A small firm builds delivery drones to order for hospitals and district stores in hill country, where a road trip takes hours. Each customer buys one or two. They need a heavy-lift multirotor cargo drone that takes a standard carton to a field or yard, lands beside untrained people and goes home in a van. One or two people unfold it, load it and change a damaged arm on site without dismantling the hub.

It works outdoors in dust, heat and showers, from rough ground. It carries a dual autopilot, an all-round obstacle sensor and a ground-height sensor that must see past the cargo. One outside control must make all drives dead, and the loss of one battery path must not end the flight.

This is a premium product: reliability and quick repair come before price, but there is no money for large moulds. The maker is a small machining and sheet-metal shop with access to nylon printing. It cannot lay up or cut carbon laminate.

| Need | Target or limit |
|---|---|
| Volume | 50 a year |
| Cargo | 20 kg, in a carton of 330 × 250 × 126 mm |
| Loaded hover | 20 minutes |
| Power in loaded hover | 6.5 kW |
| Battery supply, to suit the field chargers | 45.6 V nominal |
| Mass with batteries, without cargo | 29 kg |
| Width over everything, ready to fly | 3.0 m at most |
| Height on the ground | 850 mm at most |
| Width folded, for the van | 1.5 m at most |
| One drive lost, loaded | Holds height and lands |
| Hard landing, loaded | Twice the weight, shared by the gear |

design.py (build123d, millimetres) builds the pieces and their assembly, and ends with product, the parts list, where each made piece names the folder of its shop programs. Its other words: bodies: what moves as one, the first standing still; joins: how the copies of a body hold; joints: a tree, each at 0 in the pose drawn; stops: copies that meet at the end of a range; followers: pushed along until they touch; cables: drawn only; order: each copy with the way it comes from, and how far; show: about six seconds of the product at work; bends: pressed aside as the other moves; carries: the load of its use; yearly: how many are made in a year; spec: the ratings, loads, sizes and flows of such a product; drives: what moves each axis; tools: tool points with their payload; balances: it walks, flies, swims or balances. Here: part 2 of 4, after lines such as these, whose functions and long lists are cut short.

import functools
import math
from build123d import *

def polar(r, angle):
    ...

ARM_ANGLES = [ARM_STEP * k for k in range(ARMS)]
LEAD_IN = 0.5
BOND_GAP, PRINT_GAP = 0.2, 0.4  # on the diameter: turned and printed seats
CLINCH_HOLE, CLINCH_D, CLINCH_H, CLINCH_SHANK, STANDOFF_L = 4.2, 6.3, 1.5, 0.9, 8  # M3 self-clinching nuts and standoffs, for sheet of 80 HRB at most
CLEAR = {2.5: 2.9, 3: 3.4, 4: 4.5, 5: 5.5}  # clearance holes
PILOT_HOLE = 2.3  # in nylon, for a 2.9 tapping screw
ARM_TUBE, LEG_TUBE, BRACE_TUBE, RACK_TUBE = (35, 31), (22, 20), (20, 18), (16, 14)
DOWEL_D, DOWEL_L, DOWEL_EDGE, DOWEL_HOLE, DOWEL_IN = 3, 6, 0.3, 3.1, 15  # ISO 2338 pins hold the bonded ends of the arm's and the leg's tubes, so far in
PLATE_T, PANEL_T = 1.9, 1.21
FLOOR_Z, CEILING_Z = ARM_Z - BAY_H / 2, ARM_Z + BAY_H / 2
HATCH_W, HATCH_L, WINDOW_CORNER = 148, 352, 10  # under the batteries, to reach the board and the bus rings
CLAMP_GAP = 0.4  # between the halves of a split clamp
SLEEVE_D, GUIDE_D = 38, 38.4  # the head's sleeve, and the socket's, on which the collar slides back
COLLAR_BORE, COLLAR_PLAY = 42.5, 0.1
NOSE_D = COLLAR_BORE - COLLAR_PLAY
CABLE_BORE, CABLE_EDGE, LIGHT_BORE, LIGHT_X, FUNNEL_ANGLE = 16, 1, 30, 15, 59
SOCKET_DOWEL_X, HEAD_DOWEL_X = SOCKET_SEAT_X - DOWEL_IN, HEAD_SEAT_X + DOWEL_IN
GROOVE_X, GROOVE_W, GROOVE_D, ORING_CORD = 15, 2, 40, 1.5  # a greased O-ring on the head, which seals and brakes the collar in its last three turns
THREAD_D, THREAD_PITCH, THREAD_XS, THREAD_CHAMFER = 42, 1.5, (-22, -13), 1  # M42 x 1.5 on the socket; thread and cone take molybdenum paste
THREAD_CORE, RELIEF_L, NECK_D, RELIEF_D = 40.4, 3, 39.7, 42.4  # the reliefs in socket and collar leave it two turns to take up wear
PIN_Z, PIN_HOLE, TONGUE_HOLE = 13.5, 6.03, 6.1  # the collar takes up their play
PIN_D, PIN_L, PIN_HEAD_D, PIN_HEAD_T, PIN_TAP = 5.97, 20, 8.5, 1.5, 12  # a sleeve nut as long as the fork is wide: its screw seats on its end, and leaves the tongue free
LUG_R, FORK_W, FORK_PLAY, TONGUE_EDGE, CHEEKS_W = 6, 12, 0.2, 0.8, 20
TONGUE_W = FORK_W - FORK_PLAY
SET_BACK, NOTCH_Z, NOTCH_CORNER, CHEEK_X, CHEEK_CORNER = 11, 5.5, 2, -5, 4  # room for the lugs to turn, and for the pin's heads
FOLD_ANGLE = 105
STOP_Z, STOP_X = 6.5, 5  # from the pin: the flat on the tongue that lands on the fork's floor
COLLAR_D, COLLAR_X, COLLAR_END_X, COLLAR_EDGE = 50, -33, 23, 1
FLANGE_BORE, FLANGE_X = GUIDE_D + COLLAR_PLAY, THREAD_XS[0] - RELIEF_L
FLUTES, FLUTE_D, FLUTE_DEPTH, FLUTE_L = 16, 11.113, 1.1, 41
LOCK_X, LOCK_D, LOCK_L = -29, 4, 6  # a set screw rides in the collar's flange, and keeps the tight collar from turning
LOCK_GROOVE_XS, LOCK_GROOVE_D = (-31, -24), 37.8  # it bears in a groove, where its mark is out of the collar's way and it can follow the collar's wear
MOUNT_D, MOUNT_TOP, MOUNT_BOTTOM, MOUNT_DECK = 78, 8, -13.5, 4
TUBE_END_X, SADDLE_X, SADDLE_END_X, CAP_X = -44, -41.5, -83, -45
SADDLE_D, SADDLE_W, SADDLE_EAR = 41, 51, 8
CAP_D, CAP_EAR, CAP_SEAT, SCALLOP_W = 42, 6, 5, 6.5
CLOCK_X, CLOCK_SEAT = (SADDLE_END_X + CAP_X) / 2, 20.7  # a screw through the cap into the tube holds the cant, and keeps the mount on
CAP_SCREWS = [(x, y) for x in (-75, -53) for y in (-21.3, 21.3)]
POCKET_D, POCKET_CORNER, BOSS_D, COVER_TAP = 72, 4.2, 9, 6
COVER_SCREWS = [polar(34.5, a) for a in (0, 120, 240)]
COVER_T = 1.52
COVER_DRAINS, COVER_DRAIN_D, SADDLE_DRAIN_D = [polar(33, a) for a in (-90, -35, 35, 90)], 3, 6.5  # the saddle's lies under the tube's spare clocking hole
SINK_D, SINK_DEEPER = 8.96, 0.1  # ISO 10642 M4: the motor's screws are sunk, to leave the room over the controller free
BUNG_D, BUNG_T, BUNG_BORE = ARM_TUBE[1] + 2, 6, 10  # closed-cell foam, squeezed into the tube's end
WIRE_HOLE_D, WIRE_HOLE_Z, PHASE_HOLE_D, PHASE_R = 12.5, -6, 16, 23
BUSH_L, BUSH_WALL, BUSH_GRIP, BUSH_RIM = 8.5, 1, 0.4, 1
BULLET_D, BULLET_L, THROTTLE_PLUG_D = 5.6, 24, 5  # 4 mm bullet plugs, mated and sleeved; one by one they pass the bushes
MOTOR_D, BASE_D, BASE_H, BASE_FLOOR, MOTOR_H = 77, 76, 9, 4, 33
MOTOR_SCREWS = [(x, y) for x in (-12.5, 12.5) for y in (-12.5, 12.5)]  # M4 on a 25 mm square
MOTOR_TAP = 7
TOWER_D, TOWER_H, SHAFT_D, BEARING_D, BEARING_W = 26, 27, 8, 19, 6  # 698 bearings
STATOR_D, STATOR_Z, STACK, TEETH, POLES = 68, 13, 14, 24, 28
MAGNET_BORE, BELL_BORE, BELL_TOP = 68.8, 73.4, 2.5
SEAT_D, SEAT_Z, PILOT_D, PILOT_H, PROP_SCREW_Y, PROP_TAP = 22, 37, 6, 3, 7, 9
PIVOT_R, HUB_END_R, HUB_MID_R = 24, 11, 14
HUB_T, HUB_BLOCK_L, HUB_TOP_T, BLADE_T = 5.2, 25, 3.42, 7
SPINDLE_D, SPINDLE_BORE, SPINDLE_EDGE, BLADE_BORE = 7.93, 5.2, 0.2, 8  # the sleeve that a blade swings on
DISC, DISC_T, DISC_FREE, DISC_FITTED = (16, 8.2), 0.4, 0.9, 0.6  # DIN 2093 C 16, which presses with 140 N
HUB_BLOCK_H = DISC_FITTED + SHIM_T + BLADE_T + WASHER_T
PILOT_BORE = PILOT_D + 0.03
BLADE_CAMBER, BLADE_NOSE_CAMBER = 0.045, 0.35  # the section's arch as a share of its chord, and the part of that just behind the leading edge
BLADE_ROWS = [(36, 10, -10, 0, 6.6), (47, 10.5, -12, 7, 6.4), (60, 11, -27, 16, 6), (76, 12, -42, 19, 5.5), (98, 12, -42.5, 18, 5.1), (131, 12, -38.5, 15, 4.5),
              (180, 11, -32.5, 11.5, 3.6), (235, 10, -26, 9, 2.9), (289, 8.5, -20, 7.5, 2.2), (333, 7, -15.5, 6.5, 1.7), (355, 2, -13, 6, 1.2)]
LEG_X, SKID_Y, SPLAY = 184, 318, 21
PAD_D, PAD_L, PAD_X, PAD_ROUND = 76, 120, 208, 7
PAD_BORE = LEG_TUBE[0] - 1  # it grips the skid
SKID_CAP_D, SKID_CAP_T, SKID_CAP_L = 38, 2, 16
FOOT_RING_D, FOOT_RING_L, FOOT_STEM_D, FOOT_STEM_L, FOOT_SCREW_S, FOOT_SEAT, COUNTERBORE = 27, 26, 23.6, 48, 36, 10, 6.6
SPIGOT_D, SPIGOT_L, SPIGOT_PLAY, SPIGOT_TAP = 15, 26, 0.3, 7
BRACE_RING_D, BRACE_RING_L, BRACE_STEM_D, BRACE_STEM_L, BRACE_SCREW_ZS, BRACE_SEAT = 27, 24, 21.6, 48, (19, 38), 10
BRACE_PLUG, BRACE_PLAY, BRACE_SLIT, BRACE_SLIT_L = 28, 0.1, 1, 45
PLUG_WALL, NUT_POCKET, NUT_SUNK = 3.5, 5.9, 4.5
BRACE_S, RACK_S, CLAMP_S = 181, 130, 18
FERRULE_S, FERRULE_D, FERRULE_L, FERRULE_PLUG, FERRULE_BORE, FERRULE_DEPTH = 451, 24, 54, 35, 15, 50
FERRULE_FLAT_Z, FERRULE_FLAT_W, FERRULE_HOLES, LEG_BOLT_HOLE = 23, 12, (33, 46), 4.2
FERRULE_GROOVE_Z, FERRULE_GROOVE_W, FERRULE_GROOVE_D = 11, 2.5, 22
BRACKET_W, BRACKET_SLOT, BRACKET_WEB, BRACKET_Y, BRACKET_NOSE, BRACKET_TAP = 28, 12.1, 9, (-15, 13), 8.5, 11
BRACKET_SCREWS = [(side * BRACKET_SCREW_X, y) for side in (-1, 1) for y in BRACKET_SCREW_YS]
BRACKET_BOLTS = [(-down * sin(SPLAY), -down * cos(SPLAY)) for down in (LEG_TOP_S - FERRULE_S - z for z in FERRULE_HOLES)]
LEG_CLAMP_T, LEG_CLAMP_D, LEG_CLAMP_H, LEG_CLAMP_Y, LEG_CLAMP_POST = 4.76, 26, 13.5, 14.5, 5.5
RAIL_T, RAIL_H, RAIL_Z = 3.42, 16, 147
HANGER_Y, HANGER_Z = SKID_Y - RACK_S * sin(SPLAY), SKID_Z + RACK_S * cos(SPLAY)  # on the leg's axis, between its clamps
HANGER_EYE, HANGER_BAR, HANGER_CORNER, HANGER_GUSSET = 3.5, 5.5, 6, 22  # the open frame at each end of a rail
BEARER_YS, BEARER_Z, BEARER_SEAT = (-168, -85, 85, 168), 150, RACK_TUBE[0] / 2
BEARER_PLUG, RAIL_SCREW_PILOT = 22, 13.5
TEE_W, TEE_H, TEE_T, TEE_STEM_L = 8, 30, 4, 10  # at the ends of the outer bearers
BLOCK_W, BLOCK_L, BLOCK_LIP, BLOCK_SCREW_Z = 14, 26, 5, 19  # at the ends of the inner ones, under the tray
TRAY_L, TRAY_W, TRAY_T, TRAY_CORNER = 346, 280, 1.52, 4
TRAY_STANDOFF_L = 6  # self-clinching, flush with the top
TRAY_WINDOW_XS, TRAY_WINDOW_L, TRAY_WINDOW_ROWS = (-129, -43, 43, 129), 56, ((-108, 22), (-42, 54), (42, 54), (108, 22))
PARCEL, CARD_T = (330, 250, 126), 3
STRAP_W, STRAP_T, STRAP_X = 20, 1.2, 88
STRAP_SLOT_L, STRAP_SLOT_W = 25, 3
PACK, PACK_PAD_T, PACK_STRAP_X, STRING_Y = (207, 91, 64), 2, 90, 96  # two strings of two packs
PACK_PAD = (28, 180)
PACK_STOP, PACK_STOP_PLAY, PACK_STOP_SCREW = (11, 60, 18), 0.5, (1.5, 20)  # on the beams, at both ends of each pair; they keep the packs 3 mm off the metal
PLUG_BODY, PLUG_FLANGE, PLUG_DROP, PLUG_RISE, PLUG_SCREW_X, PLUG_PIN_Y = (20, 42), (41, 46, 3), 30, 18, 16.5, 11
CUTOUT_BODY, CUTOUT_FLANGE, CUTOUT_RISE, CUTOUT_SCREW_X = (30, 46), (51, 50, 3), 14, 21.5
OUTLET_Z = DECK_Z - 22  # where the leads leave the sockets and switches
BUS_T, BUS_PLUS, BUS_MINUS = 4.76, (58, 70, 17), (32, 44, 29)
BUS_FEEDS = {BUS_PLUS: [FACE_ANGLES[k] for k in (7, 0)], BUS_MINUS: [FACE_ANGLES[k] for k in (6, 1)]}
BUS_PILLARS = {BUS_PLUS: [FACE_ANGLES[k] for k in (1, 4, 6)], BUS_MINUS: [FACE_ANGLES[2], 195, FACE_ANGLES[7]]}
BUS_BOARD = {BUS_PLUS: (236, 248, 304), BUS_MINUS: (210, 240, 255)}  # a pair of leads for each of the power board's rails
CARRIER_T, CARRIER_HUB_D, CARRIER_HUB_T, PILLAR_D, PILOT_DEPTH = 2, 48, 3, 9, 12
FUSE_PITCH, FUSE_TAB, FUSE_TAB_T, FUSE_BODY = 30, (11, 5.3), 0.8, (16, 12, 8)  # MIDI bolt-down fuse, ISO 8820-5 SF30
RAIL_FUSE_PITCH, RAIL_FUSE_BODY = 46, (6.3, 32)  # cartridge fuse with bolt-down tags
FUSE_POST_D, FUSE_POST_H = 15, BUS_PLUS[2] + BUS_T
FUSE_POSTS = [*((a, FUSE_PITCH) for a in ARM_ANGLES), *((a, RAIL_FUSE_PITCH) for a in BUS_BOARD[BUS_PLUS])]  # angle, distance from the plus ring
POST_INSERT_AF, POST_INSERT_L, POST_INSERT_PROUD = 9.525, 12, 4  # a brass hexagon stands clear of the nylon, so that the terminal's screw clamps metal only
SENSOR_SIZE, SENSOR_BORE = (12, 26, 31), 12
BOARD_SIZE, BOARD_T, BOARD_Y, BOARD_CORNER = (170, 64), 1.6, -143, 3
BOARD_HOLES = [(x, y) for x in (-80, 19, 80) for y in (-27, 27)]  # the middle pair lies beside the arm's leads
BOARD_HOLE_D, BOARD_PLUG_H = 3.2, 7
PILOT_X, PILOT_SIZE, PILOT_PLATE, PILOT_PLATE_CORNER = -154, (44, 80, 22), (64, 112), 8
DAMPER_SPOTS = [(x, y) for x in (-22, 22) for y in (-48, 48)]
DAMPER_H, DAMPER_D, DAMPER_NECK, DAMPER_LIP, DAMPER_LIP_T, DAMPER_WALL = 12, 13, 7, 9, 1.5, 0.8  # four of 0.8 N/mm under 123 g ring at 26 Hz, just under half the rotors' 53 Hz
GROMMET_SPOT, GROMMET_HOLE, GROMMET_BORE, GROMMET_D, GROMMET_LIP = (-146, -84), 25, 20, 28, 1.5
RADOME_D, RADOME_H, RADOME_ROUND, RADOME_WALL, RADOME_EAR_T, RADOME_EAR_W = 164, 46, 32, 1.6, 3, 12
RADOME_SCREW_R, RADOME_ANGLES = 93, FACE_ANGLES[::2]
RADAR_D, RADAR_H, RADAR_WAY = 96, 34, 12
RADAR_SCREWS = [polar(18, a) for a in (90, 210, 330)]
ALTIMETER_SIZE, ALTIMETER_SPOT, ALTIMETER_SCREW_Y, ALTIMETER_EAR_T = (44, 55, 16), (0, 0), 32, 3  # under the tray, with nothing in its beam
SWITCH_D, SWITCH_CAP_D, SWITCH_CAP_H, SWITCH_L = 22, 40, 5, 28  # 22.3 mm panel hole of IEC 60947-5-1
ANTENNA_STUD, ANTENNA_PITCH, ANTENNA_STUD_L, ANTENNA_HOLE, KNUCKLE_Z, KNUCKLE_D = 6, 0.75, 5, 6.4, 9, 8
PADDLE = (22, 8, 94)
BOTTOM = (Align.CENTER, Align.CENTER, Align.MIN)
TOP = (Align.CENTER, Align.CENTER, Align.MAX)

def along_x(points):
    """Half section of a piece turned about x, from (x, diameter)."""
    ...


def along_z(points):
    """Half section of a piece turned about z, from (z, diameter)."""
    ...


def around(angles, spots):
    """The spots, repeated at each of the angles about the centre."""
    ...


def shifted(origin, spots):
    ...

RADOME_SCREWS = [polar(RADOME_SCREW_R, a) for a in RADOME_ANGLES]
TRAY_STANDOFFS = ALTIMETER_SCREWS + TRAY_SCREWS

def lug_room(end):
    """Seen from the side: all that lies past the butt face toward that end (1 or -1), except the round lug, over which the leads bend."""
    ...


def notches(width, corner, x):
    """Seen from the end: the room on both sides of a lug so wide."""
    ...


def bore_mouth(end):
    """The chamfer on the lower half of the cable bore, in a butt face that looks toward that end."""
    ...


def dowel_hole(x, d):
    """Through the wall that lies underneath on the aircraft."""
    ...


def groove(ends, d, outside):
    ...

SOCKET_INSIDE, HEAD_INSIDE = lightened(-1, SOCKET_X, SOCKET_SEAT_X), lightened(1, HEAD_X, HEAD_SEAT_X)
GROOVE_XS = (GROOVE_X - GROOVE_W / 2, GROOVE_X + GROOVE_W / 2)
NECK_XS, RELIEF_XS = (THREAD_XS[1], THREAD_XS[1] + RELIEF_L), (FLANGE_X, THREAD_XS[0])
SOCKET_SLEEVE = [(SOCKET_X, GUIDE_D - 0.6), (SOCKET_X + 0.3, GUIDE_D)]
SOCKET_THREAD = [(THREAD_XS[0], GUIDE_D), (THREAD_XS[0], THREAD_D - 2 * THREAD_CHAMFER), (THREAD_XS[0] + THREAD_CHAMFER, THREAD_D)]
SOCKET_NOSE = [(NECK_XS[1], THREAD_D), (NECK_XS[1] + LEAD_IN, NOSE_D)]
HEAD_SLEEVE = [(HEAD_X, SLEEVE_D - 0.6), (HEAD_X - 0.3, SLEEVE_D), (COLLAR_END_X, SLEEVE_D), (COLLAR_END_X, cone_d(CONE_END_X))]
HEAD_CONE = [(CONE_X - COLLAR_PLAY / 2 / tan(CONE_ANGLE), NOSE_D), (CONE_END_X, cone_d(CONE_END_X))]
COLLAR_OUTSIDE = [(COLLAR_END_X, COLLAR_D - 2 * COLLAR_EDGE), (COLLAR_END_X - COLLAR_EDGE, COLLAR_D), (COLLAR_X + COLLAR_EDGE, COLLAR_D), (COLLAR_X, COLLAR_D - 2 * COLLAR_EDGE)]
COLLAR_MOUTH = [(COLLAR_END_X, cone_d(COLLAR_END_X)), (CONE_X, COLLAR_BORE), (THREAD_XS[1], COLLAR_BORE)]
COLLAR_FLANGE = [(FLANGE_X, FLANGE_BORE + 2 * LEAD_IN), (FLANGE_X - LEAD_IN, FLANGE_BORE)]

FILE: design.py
STOP_TILT = FOLD_ANGLE - 90


def make_fold_socket():
    """Bonded and pinned on the stub: the collar's guide and thread, the butt face, and the hinge's fork, whose floor stops the folded arm."""
    with BuildPart() as socket:
        revolve(along_x([*SOCKET_SLEEVE, *groove(LOCK_GROOVE_XS, LOCK_GROOVE_D, GUIDE_D), *SOCKET_THREAD, *groove(NECK_XS, NECK_D, THREAD_D)[:-1], *SOCKET_NOSE,
                         (LUG_R, NOSE_D), (LUG_R, CABLE_BORE), *SOCKET_INSIDE[::-1]]), Axis.X)
        extrude(lug_room(1), amount=COLLAR_D, both=True, mode=Mode.SUBTRACT)
        with Locations(Location((0, 0, PIN_Z), (0, -STOP_TILT, 0))), Locations((-STOP_Z, 0, -PIN_Z)):
            Box(COLLAR_D, FORK_W, COLLAR_D, align=(Align.MIN, Align.CENTER, Align.MIN), mode=Mode.SUBTRACT)
        extrude(notches(CHEEKS_W, CHEEK_CORNER, CHEEK_X), amount=COLLAR_D, mode=Mode.SUBTRACT)
        with Locations(Location((0, 0, PIN_Z), (90, 0, 0))):
            Cylinder(PIN_HOLE / 2, COLLAR_D, mode=Mode.SUBTRACT)
        add([bore_mouth(1), dowel_hole(SOCKET_DOWEL_X, DOWEL_HOLE)], mode=Mode.SUBTRACT)
    return socket.part


def make_fold_head():
    """Bonded and pinned on the outer tube: the hinge's tongue with its stop, the butt face, and the cone that the collar wedges on."""
    with BuildPart() as head:
        revolve(along_x([*HEAD_SLEEVE, *HEAD_CONE[::-1], *groove(GROOVE_XS, GROOVE_D, NOSE_D)[::-1], (-LUG_R, NOSE_D), (-LUG_R, CABLE_BORE), *HEAD_INSIDE[::-1]]), Axis.X)
        extrude(lug_room(-1), amount=COLLAR_D, both=True, mode=Mode.SUBTRACT)
        extrude(notches(TONGUE_W, NOTCH_CORNER, SET_BACK), amount=-COLLAR_D, mode=Mode.SUBTRACT)
        with BuildSketch(Plane.XY.offset(NOTCH_Z)):  # the tongue's tip is bevelled, to find the fork
            with Locations(*[(-LUG_R, side * TONGUE_W / 2) for side in (-1, 1)]):
                RegularPolygon(TONGUE_EDGE, 4)
        extrude(amount=NOSE_D, mode=Mode.SUBTRACT)
        with Locations((STOP_X, 0, PIN_Z + LUG_R), (SET_BACK, 0, PIN_Z + STOP_Z)):
            Box(COLLAR_D, COLLAR_D, COLLAR_D, align=(Align.MAX, Align.CENTER, Align.MIN), mode=Mode.SUBTRACT)
        with Locations(Location((0, 0, PIN_Z), (90, 0, 0))):
            Cylinder(TONGUE_HOLE / 2, COLLAR_D, mode=Mode.SUBTRACT)
        add([bore_mouth(-1), dowel_hole(HEAD_DOWEL_X, DOWEL_HOLE)], mode=Mode.SUBTRACT)
    return head.part


def make_collar():
    """Screwed on the socket, it splints the hinge and wedges the head; six turns free it to slide back."""
    with BuildPart() as collar:
        revolve(along_x([*COLLAR_OUTSIDE[::-1], *COLLAR_MOUTH, (THREAD_XS[1] - (COLLAR_BORE - THREAD_D) / 2, THREAD_D), *groove(RELIEF_XS, RELIEF_D, THREAD_D)[:0:-1],
                         *COLLAR_FLANGE, (COLLAR_X, FLANGE_BORE)]), Axis.X)
        with BuildSketch(Plane.YZ.offset(COLLAR_END_X)):
            with PolarLocations((COLLAR_D + FLUTE_D) / 2 - FLUTE_DEPTH, FLUTES):
                Circle(FLUTE_D / 2)
        extrude(amount=-FLUTE_L, mode=Mode.SUBTRACT)
        with Locations((LOCK_X, 0, 0)):
            Cylinder(LOCK_D / 2, COLLAR_D, align=TOP, mode=Mode.SUBTRACT)
    return collar.part


def make_o_ring(bore, cord):
    with BuildPart() as ring:
        Torus((bore + cord) / 2, cord / 2)
    return ring.part


def make_fold_pin():
    """z = 0 under its head."""
    with BuildPart() as pin:
        revolve(along_z([(PIN_HEAD_T, 0), (PIN_HEAD_T, PIN_HEAD_D - 1), (PIN_HEAD_T - LEAD_IN, PIN_HEAD_D), (0, PIN_HEAD_D), (0, PIN_D), (0.3 - PIN_L, PIN_D), (-PIN_L, PIN_D - 0.6),
                         (-PIN_L, 4), (PIN_TAP - PIN_L, 4), (PIN_TAP - PIN_L, 0)]), Axis.Z)
        with BuildSketch(Plane.XY.offset(PIN_HEAD_T)):
            RegularPolygon(3 / 2, 6, major_radius=False)
        extrude(amount=-PIN_HEAD_T, mode=Mode.SUBTRACT)
    return pin.part


# ---------------------------------------------------------------- motor mount
def tangent(r, x, y, way):
    """Where a line from (x, y) touches a circle about the origin, going round it that way (1 or -1)."""
    return polar(r, math.degrees(math.atan2(y, x) + way * math.acos(r / math.hypot(x, y))))


def mount_plan():
    touch = tangent(MOUNT_D / 2, SADDLE_X, SADDLE_W / 2, -1)
    with BuildSketch() as plan:
        Circle(MOUNT_D / 2)
        Polygon(touch, (SADDLE_X, SADDLE_W / 2), (SADDLE_X, -SADDLE_W / 2), (touch[0], -touch[1]), align=None)
    return plan.sketch


def mount_pocket():
    with BuildSketch() as pocket:
        Circle(POCKET_D / 2)
        with Locations(*COVER_SCREWS):
            Circle(BOSS_D / 2, mode=Mode.SUBTRACT)
        fillet(pocket.vertices().filter_by(lambda v: abs(math.hypot(v.X, v.Y) - POCKET_D / 2) < 0.01 and min(math.dist((v.X, v.Y), spot) for spot in COVER_SCREWS) < BOSS_D), POCKET_CORNER)
    return pocket.sketch


def clamp_section(d, ear, side, x):
    """The upper (1) or lower (-1) half of the clamp on the tube's end."""
    y, z = tangent(d / 2, SADDLE_W / 2, ear, 1)
    with BuildSketch(Plane.YZ.offset(x)) as section:
        Circle(d / 2)
        Polygon((SADDLE_W / 2, -ear), (SADDLE_W / 2, ear), (y, z), (-y, z), (-SADDLE_W / 2, ear), (-SADDLE_W / 2, -ear), (-y, -z), (y, -z), align=None)
        with Locations((0, side * (CLAMP_GAP + SADDLE_W) / 2)):
            Rectangle(2 * SADDLE_W, SADDLE_W, mode=Mode.INTERSECT)
    return section.sketch


def make_motor_mount():
    """A can for the speed controller with the motor's seat on top, and the saddle for the tube."""
    with BuildPart() as mount:
        with BuildSketch(Plane.XY.offset(MOUNT_BOTTOM)):
            add(mount_plan())
        extrude(amount=MOUNT_TOP - MOUNT_BOTTOM)
        with Locations((TUBE_END_X, 0, 0)):  # the tube ends on this wall
            Box(SADDLE_X - TUBE_END_X, SADDLE_W, MOUNT_TOP + SADDLE_EAR, align=(Align.MIN, Align.CENTER, Align.CENTER))
        extrude(clamp_section(SADDLE_D, SADDLE_EAR, -1, SADDLE_END_X), amount=SADDLE_X - SADDLE_END_X, dir=(1, 0, 0))
        with BuildSketch(Plane.YZ.offset(SADDLE_END_X)):
            Circle(ARM_TUBE[0] / 2)
        extrude(amount=TUBE_END_X - SADDLE_END_X, mode=Mode.SUBTRACT)
        with BuildSketch(Plane.XY.offset(MOUNT_BOTTOM)):
            add(mount_pocket())
        extrude(amount=MOUNT_TOP - MOUNT_DECK - MOUNT_BOTTOM, mode=Mode.SUBTRACT)
        with BuildSketch(Plane.YZ.offset(TUBE_END_X)):
            with Locations((0, WIRE_HOLE_Z)):
                Circle(WIRE_HOLE_D / 2)
        extrude(amount=-TUBE_END_X / 2, mode=Mode.SUBTRACT)
        for spots, d in ((MOTOR_SCREWS, CLEAR[4]), ([(0, 0)], WIRE_HOLE_D), ([(0, PHASE_R)], PHASE_HOLE_D), (CAP_SCREWS, 3)):
            with Locations(*[(x, y, MOUNT_TOP) for x, y in spots]):
                Hole(d / 2)
        with Locations(*[Location((x, y, MOUNT_TOP - MOUNT_DECK), (180, 0, 0)) for x, y in MOTOR_SCREWS]):
            CounterSinkHole(CLEAR[4] / 2, SINK_D / 2 + SINK_DEEPER, MOUNT_DECK, 90)
        with Locations((CLOCK_X, 0, 0)):
            Hole(SADDLE_DRAIN_D / 2)
        with Locations(*[Location((x, y, MOUNT_BOTTOM), (180, 0, 0)) for x, y in COVER_SCREWS]):
            Hole(3 / 2, COVER_TAP)
    return mount.part


def make_mount_cap():
    with BuildPart() as cap:
        extrude(clamp_section(CAP_D, CAP_EAR, 1, SADDLE_END_X), amount=CAP_X - SADDLE_END_X, dir=(1, 0, 0))
        Cylinder(ARM_TUBE[0] / 2, -2 * SADDLE_END_X, rotation=(0, 90, 0), mode=Mode.SUBTRACT)
        with BuildSketch(Plane.XY.offset(CAP_SEAT)):  # scallops for the screw heads
            for x, y in CAP_SCREWS:
                with Locations((x, y + math.copysign(SCALLOP_W, y))):
                    SlotCenterToCenter(2 * SCALLOP_W, SCALLOP_W, rotation=90)
        extrude(amount=CAP_D, mode=Mode.SUBTRACT)
        with Locations(*[(x, y, CAP_SEAT) for x, y in CAP_SCREWS]):
            Hole(CLEAR[3] / 2)
        with Locations((CLOCK_X, 0, CLOCK_SEAT)):
            Cylinder(SCALLOP_W / 2, CAP_D, align=BOTTOM, mode=Mode.SUBTRACT)
            Hole(3 / 2)
    return cap.part


def make_bush(hole, length):
    bore, d, rim = hole - 2 * BUSH_WALL, hole + BUSH_GRIP, hole + 2 * BUSH_RIM
    with BuildPart() as bush:
        revolve(along_z([(-BUSH_RIM, bore), (-BUSH_RIM, rim), (0, rim), (0, d), (length - LEAD_IN, d), (length, d - 1), (length, bore)]), Axis.Z)
    return bush.part


def make_mount_cover():
    with BuildPart() as cover:
        with BuildSketch():
            add(mount_plan())
            with Locations((SADDLE_X + CLAMP_GAP, 0)):
                Rectangle(MOUNT_D, MOUNT_D, align=(Align.MAX, Align.CENTER), mode=Mode.SUBTRACT)
            with Locations(*COVER_SCREWS):
                Circle(CLEAR[3] / 2, mode=Mode.SUBTRACT)
            with Locations(*COVER_DRAINS):
                Circle(COVER_DRAIN_D / 2, mode=Mode.SUBTRACT)
        extrude(amount=COVER_T)
    return cover.part


def make_tube_bung():
    """Shuts the arm's tube at the motor's end, round the leads. Drawn free, into the tube that squeezes it."""
    with BuildPart() as bung:
        with BuildSketch():
            Circle(BUNG_D / 2)
            with Locations((WIRE_HOLE_Z, 0)):
                Circle(BUNG_BORE / 2, mode=Mode.SUBTRACT)
        extrude(amount=BUNG_T)
    return bung.part


def make_inline_plug(d):
    """A mated pair in its sleeves, along x."""
    with BuildPart() as plug:
        Cylinder(d / 2, BULLET_L, rotation=(0, 90, 0))
        chamfer(plug.edges().filter_by(GeomType.CIRCLE), LEAD_IN)
    return plug.part


def make_phase_plug():
    """One of the controller's three sockets, on its foot, with the motor's plug in it."""
    with BuildPart() as plug:
        add(make_inline_plug(BULLET_D))
        with Locations((-BULLET_L / 4, 0, 0)):
            Box(BULLET_L / 3, BULLET_D / 2, BULLET_D / 2, align=TOP)
    return plug.part


# ---------------------------------------------------------------- motor and propeller
BEARING_ZS = (0.5, TOWER_H - BEARING_W)


def make_motor_base():
    with BuildPart() as base:
        Cylinder(BASE_D / 2, BASE_H, align=BOTTOM)
        with Locations((0, 0, BASE_FLOOR)):
            Cylinder(BASE_D / 2 - 2, BASE_H, align=BOTTOM, mode=Mode.SUBTRACT)
        with Locations((0, 0, BASE_FLOOR + 1.5)), PolarLocations(BASE_D / 2, 6, 30):  # cooling slots in the rim
            Box(8, 10, 3, mode=Mode.SUBTRACT)
        Cylinder(TOWER_D / 2, TOWER_H, align=BOTTOM)
        with Locations(*MOTOR_SCREWS):
            Cylinder(4, MOTOR_TAP + 1, align=BOTTOM)
            Cylinder(4 / 2, MOTOR_TAP, align=BOTTOM, mode=Mode.SUBTRACT)
        with PolarLocations(PHASE_R, 4):
            Cylinder(7, BASE_H, mode=Mode.SUBTRACT)
        Cylinder(BEARING_D / 2 - 1, TOWER_H, align=BOTTOM, mode=Mode.SUBTRACT)
        with Locations((0, 0, BEARING_ZS[0] - 1), (0, 0, BEARING_ZS[1])):
            Cylinder(BEARING_D / 2, BEARING_W + 1, align=BOTTOM, mode=Mode.SUBTRACT)
    return base.part


def stator_section():
    with BuildSketch() as section:
        Circle(STATOR_D / 2)
        Circle(STATOR_D / 2 - 1.5, mode=Mode.SUBTRACT)
        with PolarLocations(STATOR_D / 2, TEETH, 180 / TEETH):
            Rectangle(6, 2, mode=Mode.SUBTRACT)
        with PolarLocations(STATOR_D / 2 - 1, TEETH):
            Rectangle(STATOR_D / 5, 2.6, align=(Align.MAX, Align.CENTER))
        Circle(0.3 * STATOR_D)
        Circle(TOWER_D / 2, mode=Mode.SUBTRACT)
    return section.sketch


def make_motor_stator():
    with BuildPart() as stator:
        extrude(stator_section(), amount=STACK)
    return stator.part


def make_motor_windings():
    with BuildPart() as coils:
        with BuildSketch(Plane.XY.offset(-2.8)):
            Circle(STATOR_D / 2 - 2)
            Circle(0.3 * STATOR_D + 0.3, mode=Mode.SUBTRACT)
            with PolarLocations(STATOR_D / 2, TEETH, 180 / TEETH):
                Rectangle(0.35 * STATOR_D, 0.8, mode=Mode.SUBTRACT)
        extrude(amount=STACK + 2 * 2.8)
        extrude(stator_section(), amount=STACK, mode=Mode.SUBTRACT)
    return coils.part


def make_motor_bearing():
    with BuildPart() as bearing:
        Cylinder(BEARING_D / 2, BEARING_W, align=BOTTOM)
        Cylinder(SHAFT_D / 2 + 0.02, BEARING_W, align=BOTTOM, mode=Mode.SUBTRACT)
    return bearing.part


def make_motor_bell():
    """The bell with its propeller seat, shaft and retaining clip."""
    roof = MOTOR_H - BELL_TOP
    with BuildPart() as bell:
        revolve(along_z([(BASE_H + 0.5, BELL_BORE), (BASE_H + 0.5, MOTOR_D), (MOTOR_H - 1, MOTOR_D), (MOTOR_H, MOTOR_D - 2), (MOTOR_H, SEAT_D), (SEAT_Z, SEAT_D), (SEAT_Z, PILOT_D),
                         (SEAT_Z + PILOT_H - LEAD_IN, PILOT_D), (SEAT_Z + PILOT_H, PILOT_D - 1), (SEAT_Z + PILOT_H, 0), (-0.6, 0), (-0.6, SHAFT_D + 3), (BEARING_ZS[0] - 0.1, SHAFT_D + 3),
                         (BEARING_ZS[0] - 0.1, SHAFT_D), (TOWER_H + 0.1, SHAFT_D), (TOWER_H + 0.1, SHAFT_D + 3), (TOWER_H + 0.5, SHAFT_D + 3), (TOWER_H + 0.5, SEAT_D), (roof, SEAT_D), (roof, BELL_BORE)]), Axis.Z)
        with BuildSketch(Plane.XY.offset(roof)):
            with PolarLocations(0.35 * MOTOR_D, 6, 30):  # air windows
                SlotOverall(18, 7, rotation=90)
        extrude(amount=BELL_TOP, mode=Mode.SUBTRACT)
        with Locations(*[(0, side * PROP_SCREW_Y, SEAT_Z) for side in (-1, 1)]):
            Hole(4 / 2, PROP_TAP)
    return bell.part


def make_motor_magnets():
    with BuildPart() as magnets:
        with BuildSketch():
            Circle(BELL_BORE / 2)
            Circle(MAGNET_BORE / 2, mode=Mode.SUBTRACT)
            with PolarLocations(MAGNET_BORE / 2, POLES):
                Rectangle(3.6, 1.4, mode=Mode.SUBTRACT)
        extrude(amount=STACK)
    return magnets.part


def prop_hub_plan():
    lean = math.degrees(math.acos((HUB_MID_R - HUB_END_R) / PIVOT_R))
    mid, (x, y) = polar(HUB_MID_R, lean), polar(HUB_END_R, lean)
    side = [mid, (PIVOT_R + x, y), (PIVOT_R + x, -y), (mid[0], -mid[1])]
    with BuildSketch() as plan:
        Polygon(*side, *[(-x, -y) for x, y in side], align=None)
        Circle(HUB_MID_R)
        with Locations((-PIVOT_R, 0), (PIVOT_R, 0)):
            Circle(HUB_END_R)
    return plan.sketch


PIVOT_SPOTS = [(PIVOT_R, 0), (-PIVOT_R, 0)]
PROP_SCREWS = [(0, PROP_SCREW_Y), (0, -PROP_SCREW_Y)]


def make_propeller_hub():
    """The lower hub plate; the block in its middle spaces the plates and stops the blades."""
    with BuildPart() as hub:
        extrude(prop_hub_plan(), amount=HUB_T + HUB_BLOCK_H, dir=(0, 0, 1))
        with Locations(*[(side * (HUB_BLOCK_L / 2 + PIVOT_R), 0, HUB_T) for side in (-1, 1)]):
            Box(2 * PIVOT_R, 4 * HUB_MID_R, HUB_BLOCK_H, align=BOTTOM, mode=Mode.SUBTRACT)
        for spots, d in ((PIVOT_SPOTS, 5), (PROP_SCREWS, CLEAR[4]), ([(0, 0)], PILOT_BORE)):
            with Locations(*[(x, y, HUB_T + HUB_BLOCK_H) for x, y in spots]):
                Hole(d / 2)
    return hub.part

def make_propeller_plate():
    with BuildPart() as plate:
        extrude(prop_hub_plan(), amount=HUB_TOP_T, dir=(0, 0, 1))
        for spots, d in ((PIVOT_SPOTS, SPINDLE_BORE), (PROP_SCREWS, CLEAR[4])):
            with Locations(*[(x, y, HUB_TOP_T) for x, y in spots]):
                Hole(d / 2)
    return plate.part


def make_blade_sleeve():
    """Clamped between the hub's plates, so that the blade's screw is tight and the disc spring alone sets the friction."""
    with BuildPart() as sleeve:
        Cylinder(SPINDLE_D / 2, HUB_BLOCK_H, align=BOTTOM)
        chamfer(sleeve.edges().filter_by(GeomType.CIRCLE), SPINDLE_EDGE)
        Cylinder(SPINDLE_BORE / 2, HUB_BLOCK_H, align=BOTTOM, mode=Mode.SUBTRACT)
    return sleeve.part


def make_disc_spring():
    """Drawn free, into the hub that it presses on."""
    with BuildPart() as disc:
        with BuildSketch(Plane.XZ):
            Polygon((DISC[0] / 2, 0), (DISC[0] / 2, DISC_T), (DISC[1] / 2, DISC_FREE), (DISC[1] / 2, DISC_FREE - DISC_T), align=None)
            fillet(vertices(), 0.12 * DISC_T)
        revolve(axis=Axis.Z)
    return disc.part


def make_blade_ccw():
    """On its pivot, with the span along x and the leading edge toward y."""
    with BuildPart() as blade:
        for r, lead, trail, angle, thick in BLADE_ROWS:
            chord = lead - trail
            camber = BLADE_CAMBER * chord if angle else 0  # the root is symmetric
            nose = BLADE_NOSE_CAMBER * camber
            with BuildSketch(Plane.YZ.offset(r - PIVOT_R).rotated((angle, 0, 0))):
                with BuildLine():
                    Spline((trail, 0), (lead - 0.65 * chord, camber + 0.4 * thick), (lead - 0.3 * chord, camber + 0.5 * thick), (lead - 0.07 * chord, nose + 0.32 * thick), (lead, 0))
                    Spline((lead, 0), (lead - 0.07 * chord, nose - 0.28 * thick), (lead - 0.3 * chord, camber - 0.5 * thick), (lead - 0.65 * chord, camber - 0.4 * thick), (trail, 0))
                make_face()
        loft()
        with BuildSketch():
            Circle(HUB_END_R)
            Rectangle(HUB_END_R + 4, 2 * HUB_END_R, align=(Align.MIN, Align.CENTER))
            Circle(BLADE_BORE / 2, mode=Mode.SUBTRACT)
        extrude(amount=BLADE_T / 2, both=True)
    return blade.part


def make_blade_cw():
    with BuildPart() as blade:
        add(make_blade_ccw())
        mirror(about=Plane.XZ, mode=Mode.REPLACE)
    return blade.part


# ---------------------------------------------------------------- landing gear and rack
def make_tube(size, length, holes=()):
    """Holes go through one wall, each at (z, angle)."""
    with BuildPart() as tube:
        with BuildSketch():
            Circle(size[0] / 2)
            Circle(size[1] / 2, mode=Mode.SUBTRACT)
        extrude(amount=length)
        for z, angle in holes:
            with Locations(Plane((0, 0, z), z_dir=(*polar(1, angle), 0))):
                Cylinder(DOWEL_HOLE / 2, size[0], align=BOTTOM, mode=Mode.SUBTRACT)
    return tube.part


def tee_plug(bore, z, length):
    """Half section of the plug that is bonded into a tube."""
    d, end = bore - PRINT_GAP, z + length
    return along_z([(z, 0), (z, d), (end - 1, d), (end, d - 2), (end, d - 2 * PLUG_WALL), (z + length / 2, d - 2 * PLUG_WALL), (z + length / 2, 0)])


def nut_pockets(seat, zs):
    with BuildSketch(Plane.XZ.offset(NUT_SUNK - seat)) as pockets:
        with Locations(*[(0, z) for z in zs]):
            RegularPolygon(NUT_POCKET / 2, 6, major_radius=False)
    return pockets.sketch


def make_foot_tee():
    """A ring that is bonded on the skid, and a socket for the leg's spigot, which one screw keeps in."""
    with BuildPart() as fitting:
        Cylinder(FOOT_RING_D / 2, FOOT_RING_L, rotation=(0, 90, 0))
        chamfer(fitting.edges().filter_by(GeomType.CIRCLE), LEAD_IN)
        Cylinder(FOOT_STEM_D / 2, FOOT_STEM_L, align=BOTTOM)
        Cylinder((LEG_TUBE[0] + PRINT_GAP) / 2, FOOT_RING_L, rotation=(0, 90, 0), mode=Mode.SUBTRACT)
        with Locations((0, 0, FOOT_STEM_L)):
            Hole((SPIGOT_D + SPIGOT_PLAY) / 2, SPIGOT_L + 1)
        with Locations(Location((0, -FOOT_SEAT, FOOT_SCREW_S), (90, 0, 0))):
            Cylinder(COUNTERBORE / 2, FOOT_SEAT, align=BOTTOM, mode=Mode.SUBTRACT)
            Cylinder(CLEAR[3] / 2, FOOT_SEAT, align=TOP, mode=Mode.SUBTRACT)
    return fitting.part


def make_brace_tee():
    """A slit ring about x that two screws pinch on the leg, and a stem along z for the brace."""
    with BuildPart() as fitting:
        Cylinder(BRACE_RING_D / 2, BRACE_RING_L, rotation=(0, 90, 0))
        chamfer(fitting.edges().filter_by(GeomType.CIRCLE), LEAD_IN)
        Cylinder(BRACE_STEM_D / 2, BRACE_STEM_L, align=BOTTOM)
        revolve(tee_plug(BRACE_TUBE[1], BRACE_STEM_L, BRACE_PLUG), Axis.Z)
        Cylinder((LEG_TUBE[0] + BRACE_PLAY) / 2, BRACE_RING_L, rotation=(0, 90, 0), mode=Mode.SUBTRACT)
        Box(BRACE_RING_L, BRACE_SLIT, BRACE_SLIT_L, align=BOTTOM, mode=Mode.SUBTRACT)
        with Locations(*[Location((0, -BRACE_SEAT, z), (90, 0, 0)) for z in BRACE_SCREW_ZS]):
            Cylinder(COUNTERBORE / 2, BRACE_SEAT, align=BOTTOM, mode=Mode.SUBTRACT)
            Cylinder(CLEAR[3] / 2, 2 * BRACE_SEAT, align=TOP, mode=Mode.SUBTRACT)
        extrude(nut_pockets(BRACE_SEAT, BRACE_SCREW_ZS), amount=-BRACE_SEAT, mode=Mode.SUBTRACT)
    return fitting.part


def bearer_end(wide, top, bottom, stem, long):
    """Hooks over a rail, which one screw keeps in the hook, and plugs a bearer. z = 0 on the rail's inner face, and y points up from the bearer's axis."""
    rail = RAIL_Z - BEARER_Z
    with BuildPart() as end:
        with BuildSketch(Plane.XY.offset(-RAIL_T)):
            with Locations((0, (top + bottom) / 2)):
                RectangleRounded(wide, top - bottom, 1)
        extrude(amount=RAIL_T + TEE_T)
        with Locations((0, rail - PRINT_GAP / 2, 0)):
            Box(2 * wide, RAIL_H + PRINT_GAP, RAIL_T, align=TOP, mode=Mode.SUBTRACT)
        extrude(stem, amount=long)
        revolve(tee_plug(RACK_TUBE[1], long, BEARER_PLUG), Axis.Z)
        with Locations((0, rail, 0)):
            Cylinder(PILOT_HOLE / 2, RAIL_SCREW_PILOT, align=BOTTOM, mode=Mode.SUBTRACT)
    return end.part


def make_bearer_tee():
    with BuildSketch() as stem:
        Circle(BEARER_SEAT)
    return bearer_end(TEE_W, RAIL_Z - BEARER_Z + TEE_H / 2, RAIL_Z - BEARER_Z - TEE_H / 2, stem.sketch, TEE_STEM_L)


def make_tray_block():
    """A standoff of the tray drops into it, and is screwed from below, so that no head stands under the parcel."""
    with BuildSketch() as stem:
        RectangleRounded(BLOCK_W, 2 * BEARER_SEAT, 1)
    with BuildPart() as block:
        add(bearer_end(BLOCK_W, BEARER_SEAT, RAIL_Z - BEARER_Z - RAIL_H / 2 - BLOCK_LIP, stem.sketch, BLOCK_L))
        with Locations(Location((0, BEARER_SEAT, BLOCK_SCREW_Z), (-90, 0, 0))):
            CounterBoreHole(CLEAR[3] / 2, (CLINCH_HOLE + PRINT_GAP) / 2, TRAY_STANDOFF_L - TRAY_T + PRINT_GAP, 2 * BEARER_SEAT)
    return block.part


def make_pad():
    with BuildPart() as pad:
        Cylinder(PAD_D / 2, PAD_L, align=BOTTOM)
        fillet(pad.edges().filter_by(GeomType.CIRCLE), PAD_ROUND)
        Cylinder(PAD_BORE / 2, PAD_L, align=BOTTOM, mode=Mode.SUBTRACT)
    return pad.part


def make_skid_cap():
    plug = LEG_TUBE[1] - PRINT_GAP
    with BuildPart() as cap:
        revolve(along_z([(SKID_CAP_T, 0), (SKID_CAP_T, SKID_CAP_D - 2), (SKID_CAP_T - 1, SKID_CAP_D), (0, SKID_CAP_D), (0, plug), (1 - SKID_CAP_L, plug), (-SKID_CAP_L, plug - 1.4),
                         (-SKID_CAP_L, plug - 4), (0, plug - 4), (0, 0)]), Axis.Z)
    return cap.part


FERRULE_PLUG_D = LEG_TUBE[1] - BOND_GAP
SPIGOT_PIN = [(-SPIGOT_L, SPIGOT_D - 2 * LEAD_IN), (LEAD_IN - SPIGOT_L, SPIGOT_D), (0, SPIGOT_D), (0, FERRULE_PLUG_D)]
SPIGOT_PLUG = [(FERRULE_PLUG, FERRULE_PLUG_D - 2 * LEAD_IN), (FERRULE_PLUG - LEAD_IN, FERRULE_PLUG_D)]
SPIGOT_FLOOR, SPIGOT_SCREW_Z = 5, FOOT_SCREW_S - FOOT_STEM_L


def make_foot_spigot():
    """Bonded into the leg's foot; z = 0 on the tube's end."""
    with BuildPart() as spigot:
        revolve(along_z([(-SPIGOT_L, 0), *SPIGOT_PIN, *SPIGOT_PLUG[::-1], (FERRULE_PLUG, FERRULE_BORE), (SPIGOT_FLOOR, FERRULE_BORE), (SPIGOT_FLOOR, 0)]), Axis.Z)
        with Locations(Location((0, -SPIGOT_D / 2, SPIGOT_SCREW_Z), (90, 0, 0))):
            Cylinder(3 / 2, SPIGOT_TAP, align=TOP, mode=Mode.SUBTRACT)
    return spigot.part


def make_leg_ferrule():
    """Anodised, bonded and pinned in the leg's top; z = 0 on the tube's end."""
    groove = [(FERRULE_GROOVE_Z, FERRULE_D), (FERRULE_GROOVE_Z, FERRULE_GROOVE_D), (FERRULE_GROOVE_Z + FERRULE_GROOVE_W, FERRULE_GROOVE_D), (FERRULE_GROOVE_Z + FERRULE_GROOVE_W, FERRULE_D)]
    with BuildPart() as ferrule:
        revolve(along_z([(-FERRULE_PLUG, FERRULE_BORE), (-FERRULE_PLUG, FERRULE_PLUG_D - 2 * LEAD_IN), (LEAD_IN - FERRULE_PLUG, FERRULE_PLUG_D), (0, FERRULE_PLUG_D), (0, FERRULE_D), *groove,
                         (FERRULE_L - LEAD_IN, FERRULE_D), (FERRULE_L, FERRULE_D - 2 * LEAD_IN), (FERRULE_L, 0), (FERRULE_DEPTH - FERRULE_PLUG, 0), (FERRULE_DEPTH - FERRULE_PLUG, FERRULE_BORE)]), Axis.Z)
        with Locations(*[(side * (FERRULE_FLAT_W + FERRULE_D) / 2, 0, FERRULE_FLAT_Z) for side in (-1, 1)]):
            Box(FERRULE_D, 2 * FERRULE_D, FERRULE_L, align=BOTTOM, mode=Mode.SUBTRACT)
        with Locations(*[(0, 0, z) for z in FERRULE_HOLES]):
            Cylinder(LEG_BOLT_HOLE / 2, FERRULE_D, rotation=(0, 90, 0), mode=Mode.SUBTRACT)
        with Locations((0, 0, -DOWEL_IN)):
            Cylinder(DOWEL_HOLE / 2, FERRULE_D, rotation=(0, 90, 0), mode=Mode.SUBTRACT)
    return ferrule.part


def bracket_profile():
    (y0, y1), (y, z) = BRACKET_Y, BRACKET_BOLTS[0]
    out, back = tangent(BRACKET_NOSE, y0 - y, -BRACKET_WEB - z, 1), tangent(BRACKET_NOSE, y1 - y, -2 * BRACKET_WEB - z, -1)
    with BuildSketch(Plane.YZ) as profile:
        Polygon((y1, 0), (y0, 0), (y0, -BRACKET_WEB), *shifted((y, z), [out, back]), (y1, -2 * BRACKET_WEB), align=None)
        with Locations((y, z)):
            Circle(BRACKET_NOSE)
    return profile.sketch


def make_leg_bracket():
    """A fork under the lower plate; the origin is where the leg's axis meets the plate."""
    with BuildPart() as bracket:
        extrude(bracket_profile(), amount=BRACKET_W / 2, both=True)
        with Locations((0, 0, -BRACKET_WEB)):
            Box(BRACKET_SLOT, 4 * BRACKET_W, 2 * BRACKET_W, align=TOP, mode=Mode.SUBTRACT)
        with Locations(*[(0, y, z) for y, z in BRACKET_BOLTS]):
            Cylinder(LEG_BOLT_HOLE / 2, BRACKET_W, rotation=(0, 90, 0), mode=Mode.SUBTRACT)
        with Locations(*BRACKET_SCREWS):
            Hole(4 / 2, BRACKET_TAP)
    return bracket.part


def leg_clamp_outline(bore):
    with BuildSketch() as outline:
        Circle(LEG_CLAMP_D / 2)
        with GridLocations(2 * LEG_CLAMP_Y, 0, 2, 1):
            Rectangle(LEG_CLAMP_POST, 2 * LEG_CLAMP_H)
        Rectangle(2 * LEG_CLAMP_Y, LEG_CLAMP_H)
        Circle(bore / 2, mode=Mode.SUBTRACT)
        with Locations((0, CLAMP_GAP / 2)):
            Rectangle(2 * LEG_CLAMP_D, LEG_CLAMP_D, align=(Align.CENTER, Align.MAX), mode=Mode.SUBTRACT)
    return outline.sketch


def make_leg_clamp():
    """One half: a thin ring between two posts for the screws. y points away from the split."""
    with BuildPart() as clamp:
        extrude(leg_clamp_outline(LEG_TUBE[0]), amount=LEG_CLAMP_T)
        with Locations(*[(side * LEG_CLAMP_Y, 0, LEG_CLAMP_T / 2) for side in (-1, 1)]):
            Cylinder(CLEAR[2.5] / 2, 2 * LEG_CLAMP_H, rotation=(90, 0, 0), mode=Mode.SUBTRACT)
    return clamp.part


def on_hanger(spots):
    """Spots that are given outboard of a leg's axis and up along it, on the half of a rail that points to +x."""
    return shifted((HANGER_Y, HANGER_Z - RAIL_Z), around([SPLAY], spots))


HANGER_SCREWS = [(y, s) for s in (-CLAMP_S, CLAMP_S) for y in (-LEG_CLAMP_Y, LEG_CLAMP_Y)]


def make_rack_rail():
    """A flat strip along x that flares into an open frame at each end."""
    frame, corners = (2 * LEG_CLAMP_Y, 2 * CLAMP_S), on_hanger([(-LEG_CLAMP_Y, side * CLAMP_S / 2) for side in (-1, 1)])
    neck = corners[1][0] - HANGER_GUSSET
    with BuildPart() as rail:
        with BuildSketch():
            Polygon((0, -RAIL_H / 2), (neck, -RAIL_H / 2), *on_hanger([(-LEG_CLAMP_Y, -CLAMP_S)]), corners[1], (neck, RAIL_H / 2), (0, RAIL_H / 2), align=None)
            with Locations(*on_hanger([(0, 0)])):
                RectangleRounded(*(size + 2 * HANGER_EYE for size in frame), HANGER_EYE, rotation=SPLAY)
                RectangleRounded(*(size + 2 * (HANGER_EYE - HANGER_BAR) for size in frame), HANGER_CORNER, rotation=SPLAY, mode=Mode.SUBTRACT)
            for spots, d in ((on_hanger(HANGER_SCREWS), CLEAR[2.5]), ([(y, 0) for y in BEARER_YS if y > 0], CLEAR[3])):
                with Locations(*spots):
                    Circle(d / 2, mode=Mode.SUBTRACT)
            mirror(about=Plane.YZ)
        extrude(amount=RAIL_T)
    return rail.part


def make_cargo_tray():
    with BuildPart() as tray:
        with BuildSketch():
            RectangleRounded(TRAY_L, TRAY_W, TRAY_CORNER)
            for y, wide in TRAY_WINDOW_ROWS:
                with Locations(*[(x, y) for x in TRAY_WINDOW_XS]):
                    RectangleRounded(TRAY_WINDOW_L, wide, WINDOW_CORNER, mode=Mode.SUBTRACT)
            with GridLocations(2 * STRAP_X, PARCEL[1] + STRAP_SLOT_W, 2, 2):
                SlotOverall(STRAP_SLOT_L, STRAP_SLOT_W, mode=Mode.SUBTRACT)
            with GridLocations(PARCEL[0] + STRAP_SLOT_W, 0, 2, 1):
                SlotOverall(STRAP_SLOT_L, STRAP_SLOT_W, rotation=90, mode=Mode.SUBTRACT)
            with Locations(*TRAY_STANDOFFS):
                Circle(CLINCH_HOLE / 2, mode=Mode.SUBTRACT)
        extrude(amount=TRAY_T)
    return tray.part


def make_parcel():
    with BuildPart() as carton:
        Box(*PARCEL, align=BOTTOM)
        fillet(carton.edges(), 2)
        with Locations((0, 0, CARD_T)):
            Box(*(size - 2 * CARD_T for size in PARCEL), align=BOTTOM, mode=Mode.SUBTRACT)
        with Locations((0, 0, PARCEL[2])):  # the top flaps meet in the middle
            Box(PARCEL[0] - 2 * CARD_T, 2, 3 * CARD_T, mode=Mode.SUBTRACT)
    return carton.part


def strap(half):
    """A loop of webbing along x, drawn tight round the (x, z) of its right half."""
    with BuildPart() as loop:
        with BuildSketch(Plane.XZ):
            inside = Polygon(*half, *[(-x, z) for x, z in half[::-1]], align=None)
            offset(amount=STRAP_T)
            add(inside, mode=Mode.SUBTRACT)
        extrude(amount=STRAP_W / 2, both=True)
    return loop.part


def make_cross_strap():
    under = -TRAY_T - RACK_TUBE[0]
    return strap([(BEARER_YS[2] + 2, under), (PARCEL[1] / 2, -TRAY_T), (PARCEL[1] / 2, PARCEL[2])])


def make_long_strap():
    return strap([(PARCEL[0] / 2, -TRAY_T), (PARCEL[0] / 2, PARCEL[2]), (STRAP_X + STRAP_W / 2, PARCEL[2] + STRAP_T)])


# ---------------------------------------------------------------- supply and avionics
def make_battery_strap():
    return strap([(PACK[1], -PACK_PAD_T - PLATE_T), (PACK[1], PACK[2])])


def make_battery_pad():
    with BuildPart() as pad:
        with BuildSketch():
            RectangleRounded(*PACK_PAD, TRAY_CORNER)
        extrude(amount=PACK_PAD_T)
    return pad.part


def make_battery_stop():
    with BuildPart() as stop:
        Box(*PACK_STOP, align=BOTTOM)
        chamfer(stop.edges().group_by(Axis.Z)[-1], 3)
        with Locations((PACK_STOP_SCREW[0], 0)), GridLocations(0, 2 * PACK_STOP_SCREW[1], 1, 2):
            Cylinder(PILOT_HOLE / 2, PILOT_DEPTH, align=BOTTOM, mode=Mode.SUBTRACT)
    return stop.part


def make_module(size, corner=3):
    """A bought unit in a plain case."""
    with BuildPart() as case:
        with BuildSketch():
            RectangleRounded(size[0], size[1], corner)
        extrude(amount=size[2])
        chamfer(case.edges().group_by(Axis.Z)[-1], 0.8)
    return case.part


def deck_fitting(body, flange, screw_x):
    """A bought unit that is screwed on the deck by its flange, and has its terminals under it."""
    with BuildPart() as fitting:
        with BuildSketch():
            RectangleRounded(*body, 2)
        extrude(amount=-PLUG_DROP)
        with BuildSketch():
            RectangleRounded(*flange[:2], 4)
            with GridLocations(2 * screw_x, 0, 2, 1):
                Circle(CLEAR[3] / 2, mode=Mode.SUBTRACT)
        extrude(amount=flange[2])
    return fitting.part


def make_battery_socket():
    return deck_fitting(PLUG_BODY, PLUG_FLANGE, PLUG_SCREW_X)


def make_battery_switch():
    with BuildPart() as switch:
        add(deck_fitting(CUTOUT_BODY, CUTOUT_FLANGE, CUTOUT_SCREW_X))
        with Locations((0, 0, CUTOUT_FLANGE[2])):  # the cap over the fuse
            add(make_module((*CUTOUT_BODY, CUTOUT_RISE)))
    return switch.part


def bus_spots(ring, angles):
    return [polar((ring[0] + ring[1]) / 2, a) for a in angles]


def bus_taps(ring):
    """The tapped holes by their size: fuses and the arms' leads, battery feeds, the power board's returns."""
    board = bus_spots(ring, BUS_BOARD[ring])
    return {5: bus_spots(ring, ARM_ANGLES) + board * (ring == BUS_PLUS), 6: bus_spots(ring, BUS_FEEDS[ring]), 4: board * (ring == BUS_MINUS)}


def bus_ring(ring):
    with BuildPart() as bar:
        with BuildSketch():
            Circle(ring[1])
            Circle(ring[0], mode=Mode.SUBTRACT)
            for d, spots in (*bus_taps(ring).items(), (CLEAR[3], bus_spots(ring, BUS_PILLARS[ring]))):
                with Locations(*spots):
                    Circle(d / 2, mode=Mode.SUBTRACT)
        extrude(amount=BUS_T)
    return bar.part


def make_plus_bus():
    return bus_ring(BUS_PLUS)


def make_minus_bus():
    return bus_ring(BUS_MINUS)


def make_bus_carrier():
    with BuildPart() as carrier:
        Cylinder(BUS_PLUS[1], CARRIER_T, align=BOTTOM)
        Cylinder(CARRIER_HUB_D / 2, CARRIER_HUB_T, align=BOTTOM)
        for ring in (BUS_PLUS, BUS_MINUS):
            with Locations(*[(x, y, ring[2]) for x, y in bus_spots(ring, BUS_PILLARS[ring])]):
                Cylinder(PILLAR_D / 2, ring[2], align=TOP)
                Hole(PILOT_HOLE / 2, PILOT_DEPTH)
        for angle, pitch in FUSE_POSTS:  # a post on a spoke for the outer end of each fuse
            post = Rot(0, 0, angle) * Pos((BUS_PLUS[0] + BUS_PLUS[1]) / 2 + pitch)
            with Locations(post):
                Box(pitch, FUSE_POST_D, CARRIER_HUB_T, align=(Align.MAX, Align.CENTER, Align.MIN))
                Cylinder(FUSE_POST_D / 2, FUSE_POST_H - POST_INSERT_PROUD, align=BOTTOM)
            with BuildSketch(Plane(post).offset(FUSE_POST_H)):
                RegularPolygon((POST_INSERT_AF + PRINT_GAP) / 2, 6, major_radius=False)
            extrude(amount=-POST_INSERT_L, mode=Mode.SUBTRACT)
        for spots, d in ((RADAR_SCREWS, CLEAR[3]), ([(0, 0)], RADAR_WAY)):
            with Locations(*[(x, y, CARRIER_HUB_T) for x, y in spots]):
                Hole(d / 2)
    return carrier.part


def make_post_insert():
    """z = 0 on the face that the fuse lies on."""
    with BuildPart() as insert:
        with BuildSketch():
            RegularPolygon(POST_INSERT_AF / 2, 6, major_radius=False)
        extrude(amount=-POST_INSERT_L)
        Hole(5 / 2)
    return insert.part


def fuse_tabs(pitch):
    """On the inner hole."""
    with BuildSketch() as tabs:
        with Locations((pitch / 2, 0)):
            SlotCenterToCenter(pitch, FUSE_TAB[0])
        with Locations((0, 0), (pitch, 0)):
            Circle(FUSE_TAB[1] / 2, mode=Mode.SUBTRACT)
    return tabs.sketch


def make_arm_fuse():
    with BuildPart() as fuse:
        extrude(fuse_tabs(FUSE_PITCH), amount=FUSE_TAB_T)
        with Locations((FUSE_PITCH / 2, 0, FUSE_TAB_T / 2)):
            Box(*FUSE_BODY)
    return fuse.part


def make_rail_fuse():
    d, long = RAIL_FUSE_BODY
    with BuildPart() as fuse:
        extrude(fuse_tabs(RAIL_FUSE_PITCH), amount=FUSE_TAB_T)
        with Locations((RAIL_FUSE_PITCH / 2, 0, FUSE_TAB_T / 2)):
            Box(long - d, 2 * d, d, mode=Mode.SUBTRACT)
            Cylinder(d / 2, long, rotation=(0, 90, 0))
    return fuse.part


def make_lug(hole, palm, thick, barrel, length):
    with BuildPart() as lug:
        with BuildSketch():
            Circle(palm / 2)
            Rectangle(length / 2 + 1, barrel - 1, align=(Align.MIN, Align.CENTER))
            Circle(hole / 2, mode=Mode.SUBTRACT)
        extrude(amount=thick)
        with Locations((0.75 * length, 0, barrel / 2 + 0.1)):
            Cylinder(barrel / 2, length / 2, rotation=(0, 90, 0))
    return lug.part


def make_current_sensor():
    with BuildPart() as sensor:
        Box(*SENSOR_SIZE, align=TOP)
        fillet(sensor.edges().filter_by(Axis.X).group_by(Axis.Z)[0], 8)
        with Locations((0, 0, OUTLET_Z - CEILING_Z)):
            Cylinder(SENSOR_BORE / 2, SENSOR_SIZE[0], rotation=(0, 90, 0), mode=Mode.SUBTRACT)
    return sensor.part


def make_power_board():
    with BuildPart() as board:
        with BuildSketch():
            RectangleRounded(*BOARD_SIZE, BOARD_CORNER)
            with Locations(*BOARD_HOLES):
                Circle(BOARD_HOLE_D / 2, mode=Mode.SUBTRACT)
        extrude(amount=BOARD_T)
    return board.part


def make_autopilot_plate():
    with BuildPart() as plate:
        with BuildSketch():
            RectangleRounded(*PILOT_PLATE, PILOT_PLATE_CORNER)
            with Locations(*DAMPER_SPOTS):
                Circle(DAMPER_NECK / 2, mode=Mode.SUBTRACT)
        extrude(amount=PLATE_T)
    return plate.part


def make_damper():
    """A hollow push-fit silicone ball with a neck and a lip at each end."""
    bore = DAMPER_NECK - 4 * DAMPER_WALL
    outside = [(-PLATE_T - DAMPER_LIP_T, DAMPER_NECK - 1), (-PLATE_T, DAMPER_LIP), (-PLATE_T, DAMPER_NECK), (0, DAMPER_NECK), (0, DAMPER_LIP + 1), (DAMPER_H / 3, DAMPER_D)]
    half = [(DAMPER_H / 3, DAMPER_D - 2 * DAMPER_WALL), (DAMPER_WALL, DAMPER_LIP), (DAMPER_WALL, bore), (outside[0][0], bore), *outside]
    with BuildPart() as damper:
        revolve(along_z([*half, *[(DAMPER_H - z, d) for z, d in half[::-1]]]), Axis.Z)
    return damper.part


def make_grommet():
    with BuildPart() as grommet:
        revolve(along_z([(-GROMMET_LIP, GROMMET_BORE), (-GROMMET_LIP, GROMMET_HOLE), (0, GROMMET_D), (0, GROMMET_HOLE), (PLATE_T, GROMMET_HOLE), (PLATE_T, GROMMET_D),
                         (PLATE_T + GROMMET_LIP, GROMMET_D - 1), (PLATE_T + GROMMET_LIP, GROMMET_BORE)]), Axis.Z)
    return grommet.part


def make_radome():
    with BuildPart() as radome:
        Cylinder(RADOME_D / 2, RADOME_H, align=TOP)
        fillet(radome.edges().group_by(Axis.Z)[0], RADOME_ROUND)
        offset(amount=-RADOME_WALL, openings=radome.faces().sort_by(Axis.Z)[-1])
        with BuildSketch():
            with PolarLocations(RADOME_SCREW_R - RADOME_EAR_W, len(RADOME_ANGLES), RADOME_ANGLES[0]):
                SlotCenterToCenter(2 * RADOME_EAR_W, RADOME_EAR_W)
            Circle(RADOME_D / 2 - RADOME_WALL / 2, mode=Mode.SUBTRACT)
            with Locations(*RADOME_SCREWS):
                Circle(CLEAR[3] / 2, mode=Mode.SUBTRACT)
        extrude(amount=-RADOME_EAR_T)
        with Locations((0, 0, -RADOME_H)):  # drain
            Cylinder(2, 4 * RADOME_WALL, mode=Mode.SUBTRACT)
    return radome.part


RADAR_TAP = 7


def make_obstacle_radar():
    with BuildPart() as radar:
        Cylinder(RADAR_D / 2, RADAR_H, align=TOP)
        fillet(radar.edges().group_by(Axis.Z)[0], 8)
        with Locations(*RADAR_SCREWS):
            Hole(3 / 2, RADAR_TAP)
    return radar.part


def make_terrain_radar():
    with BuildPart() as radar:
        Box(*ALTIMETER_SIZE, align=TOP)
        fillet(radar.edges().filter_by(Axis.Z), 4)
        with BuildSketch():
            SlotCenterToCenter(2 * ALTIMETER_SCREW_Y, 9, rotation=90)
            with GridLocations(0, 2 * ALTIMETER_SCREW_Y, 1, 2):
                Circle(CLEAR[3] / 2, mode=Mode.SUBTRACT)
        extrude(amount=-ALTIMETER_EAR_T)
    return radar.part


def make_safety_switch():
    with BuildPart() as switch:
        revolve(along_z([(-SWITCH_L, 0), (-SWITCH_L, SWITCH_D - 4), (-SWITCH_L / 2, SWITCH_D - 4), (-SWITCH_L / 2, SWITCH_D), (0, SWITCH_D), (0, SWITCH_CAP_D), (SWITCH_CAP_H - 2, SWITCH_CAP_D),
                         (SWITCH_CAP_H, SWITCH_CAP_D - 6), (SWITCH_CAP_H, 12), (SWITCH_CAP_H - 1, 10), (SWITCH_CAP_H - 1, 7), (SWITCH_CAP_H + 1, 6), (SWITCH_CAP_H + 1, 0)]), Axis.Z)
    return switch.part


def make_antenna_base():
    with BuildPart() as base:
        Cylinder(ANTENNA_STUD / 2, ANTENNA_STUD_L, align=BOTTOM)
        with BuildSketch():
            RegularPolygon(4, 6, major_radius=False)
        extrude(amount=-2.5)
        Cylinder(2, KNUCKLE_Z, align=TOP)
        with Locations((0, 0, -KNUCKLE_Z)):
            Sphere(KNUCKLE_D / 2)
    return base.part


def make_antenna_blade():
    """On the middle of its knuckle."""
    with BuildPart() as blade:
        with BuildSketch(Plane.XZ):
            Polygon((5, -1), (-5, -1), (-PADDLE[0] / 2, -12), (-PADDLE[0] / 2, -PADDLE[2]), (PADDLE[0] / 2, -PADDLE[2]), (PADDLE[0] / 2, -12), align=None)
        extrude(amount=PADDLE[1] / 2, both=True)
        fillet(blade.edges().filter_by(lambda edge: edge.center().Z < -2), 2)
        Sphere(KNUCKLE_D / 2, mode=Mode.SUBTRACT)
    return blade.part


# ---------------------------------------------------------------- standard parts
HEADS = {"ISO4762": {2.5: (4.5, 2.5, 2), 3: (5.5, 3, 2.5), 4: (7, 4, 3)}, "ISO7380": {3: (5.7, 1.65, 2), 4: (7.6, 2.2, 2.5), 5: (9.5, 2.75, 3), 6: (10.5, 3.3, 4)}, "TAPPING": {2.9: (5.5, 2.4, 2)}}  # across, high, key
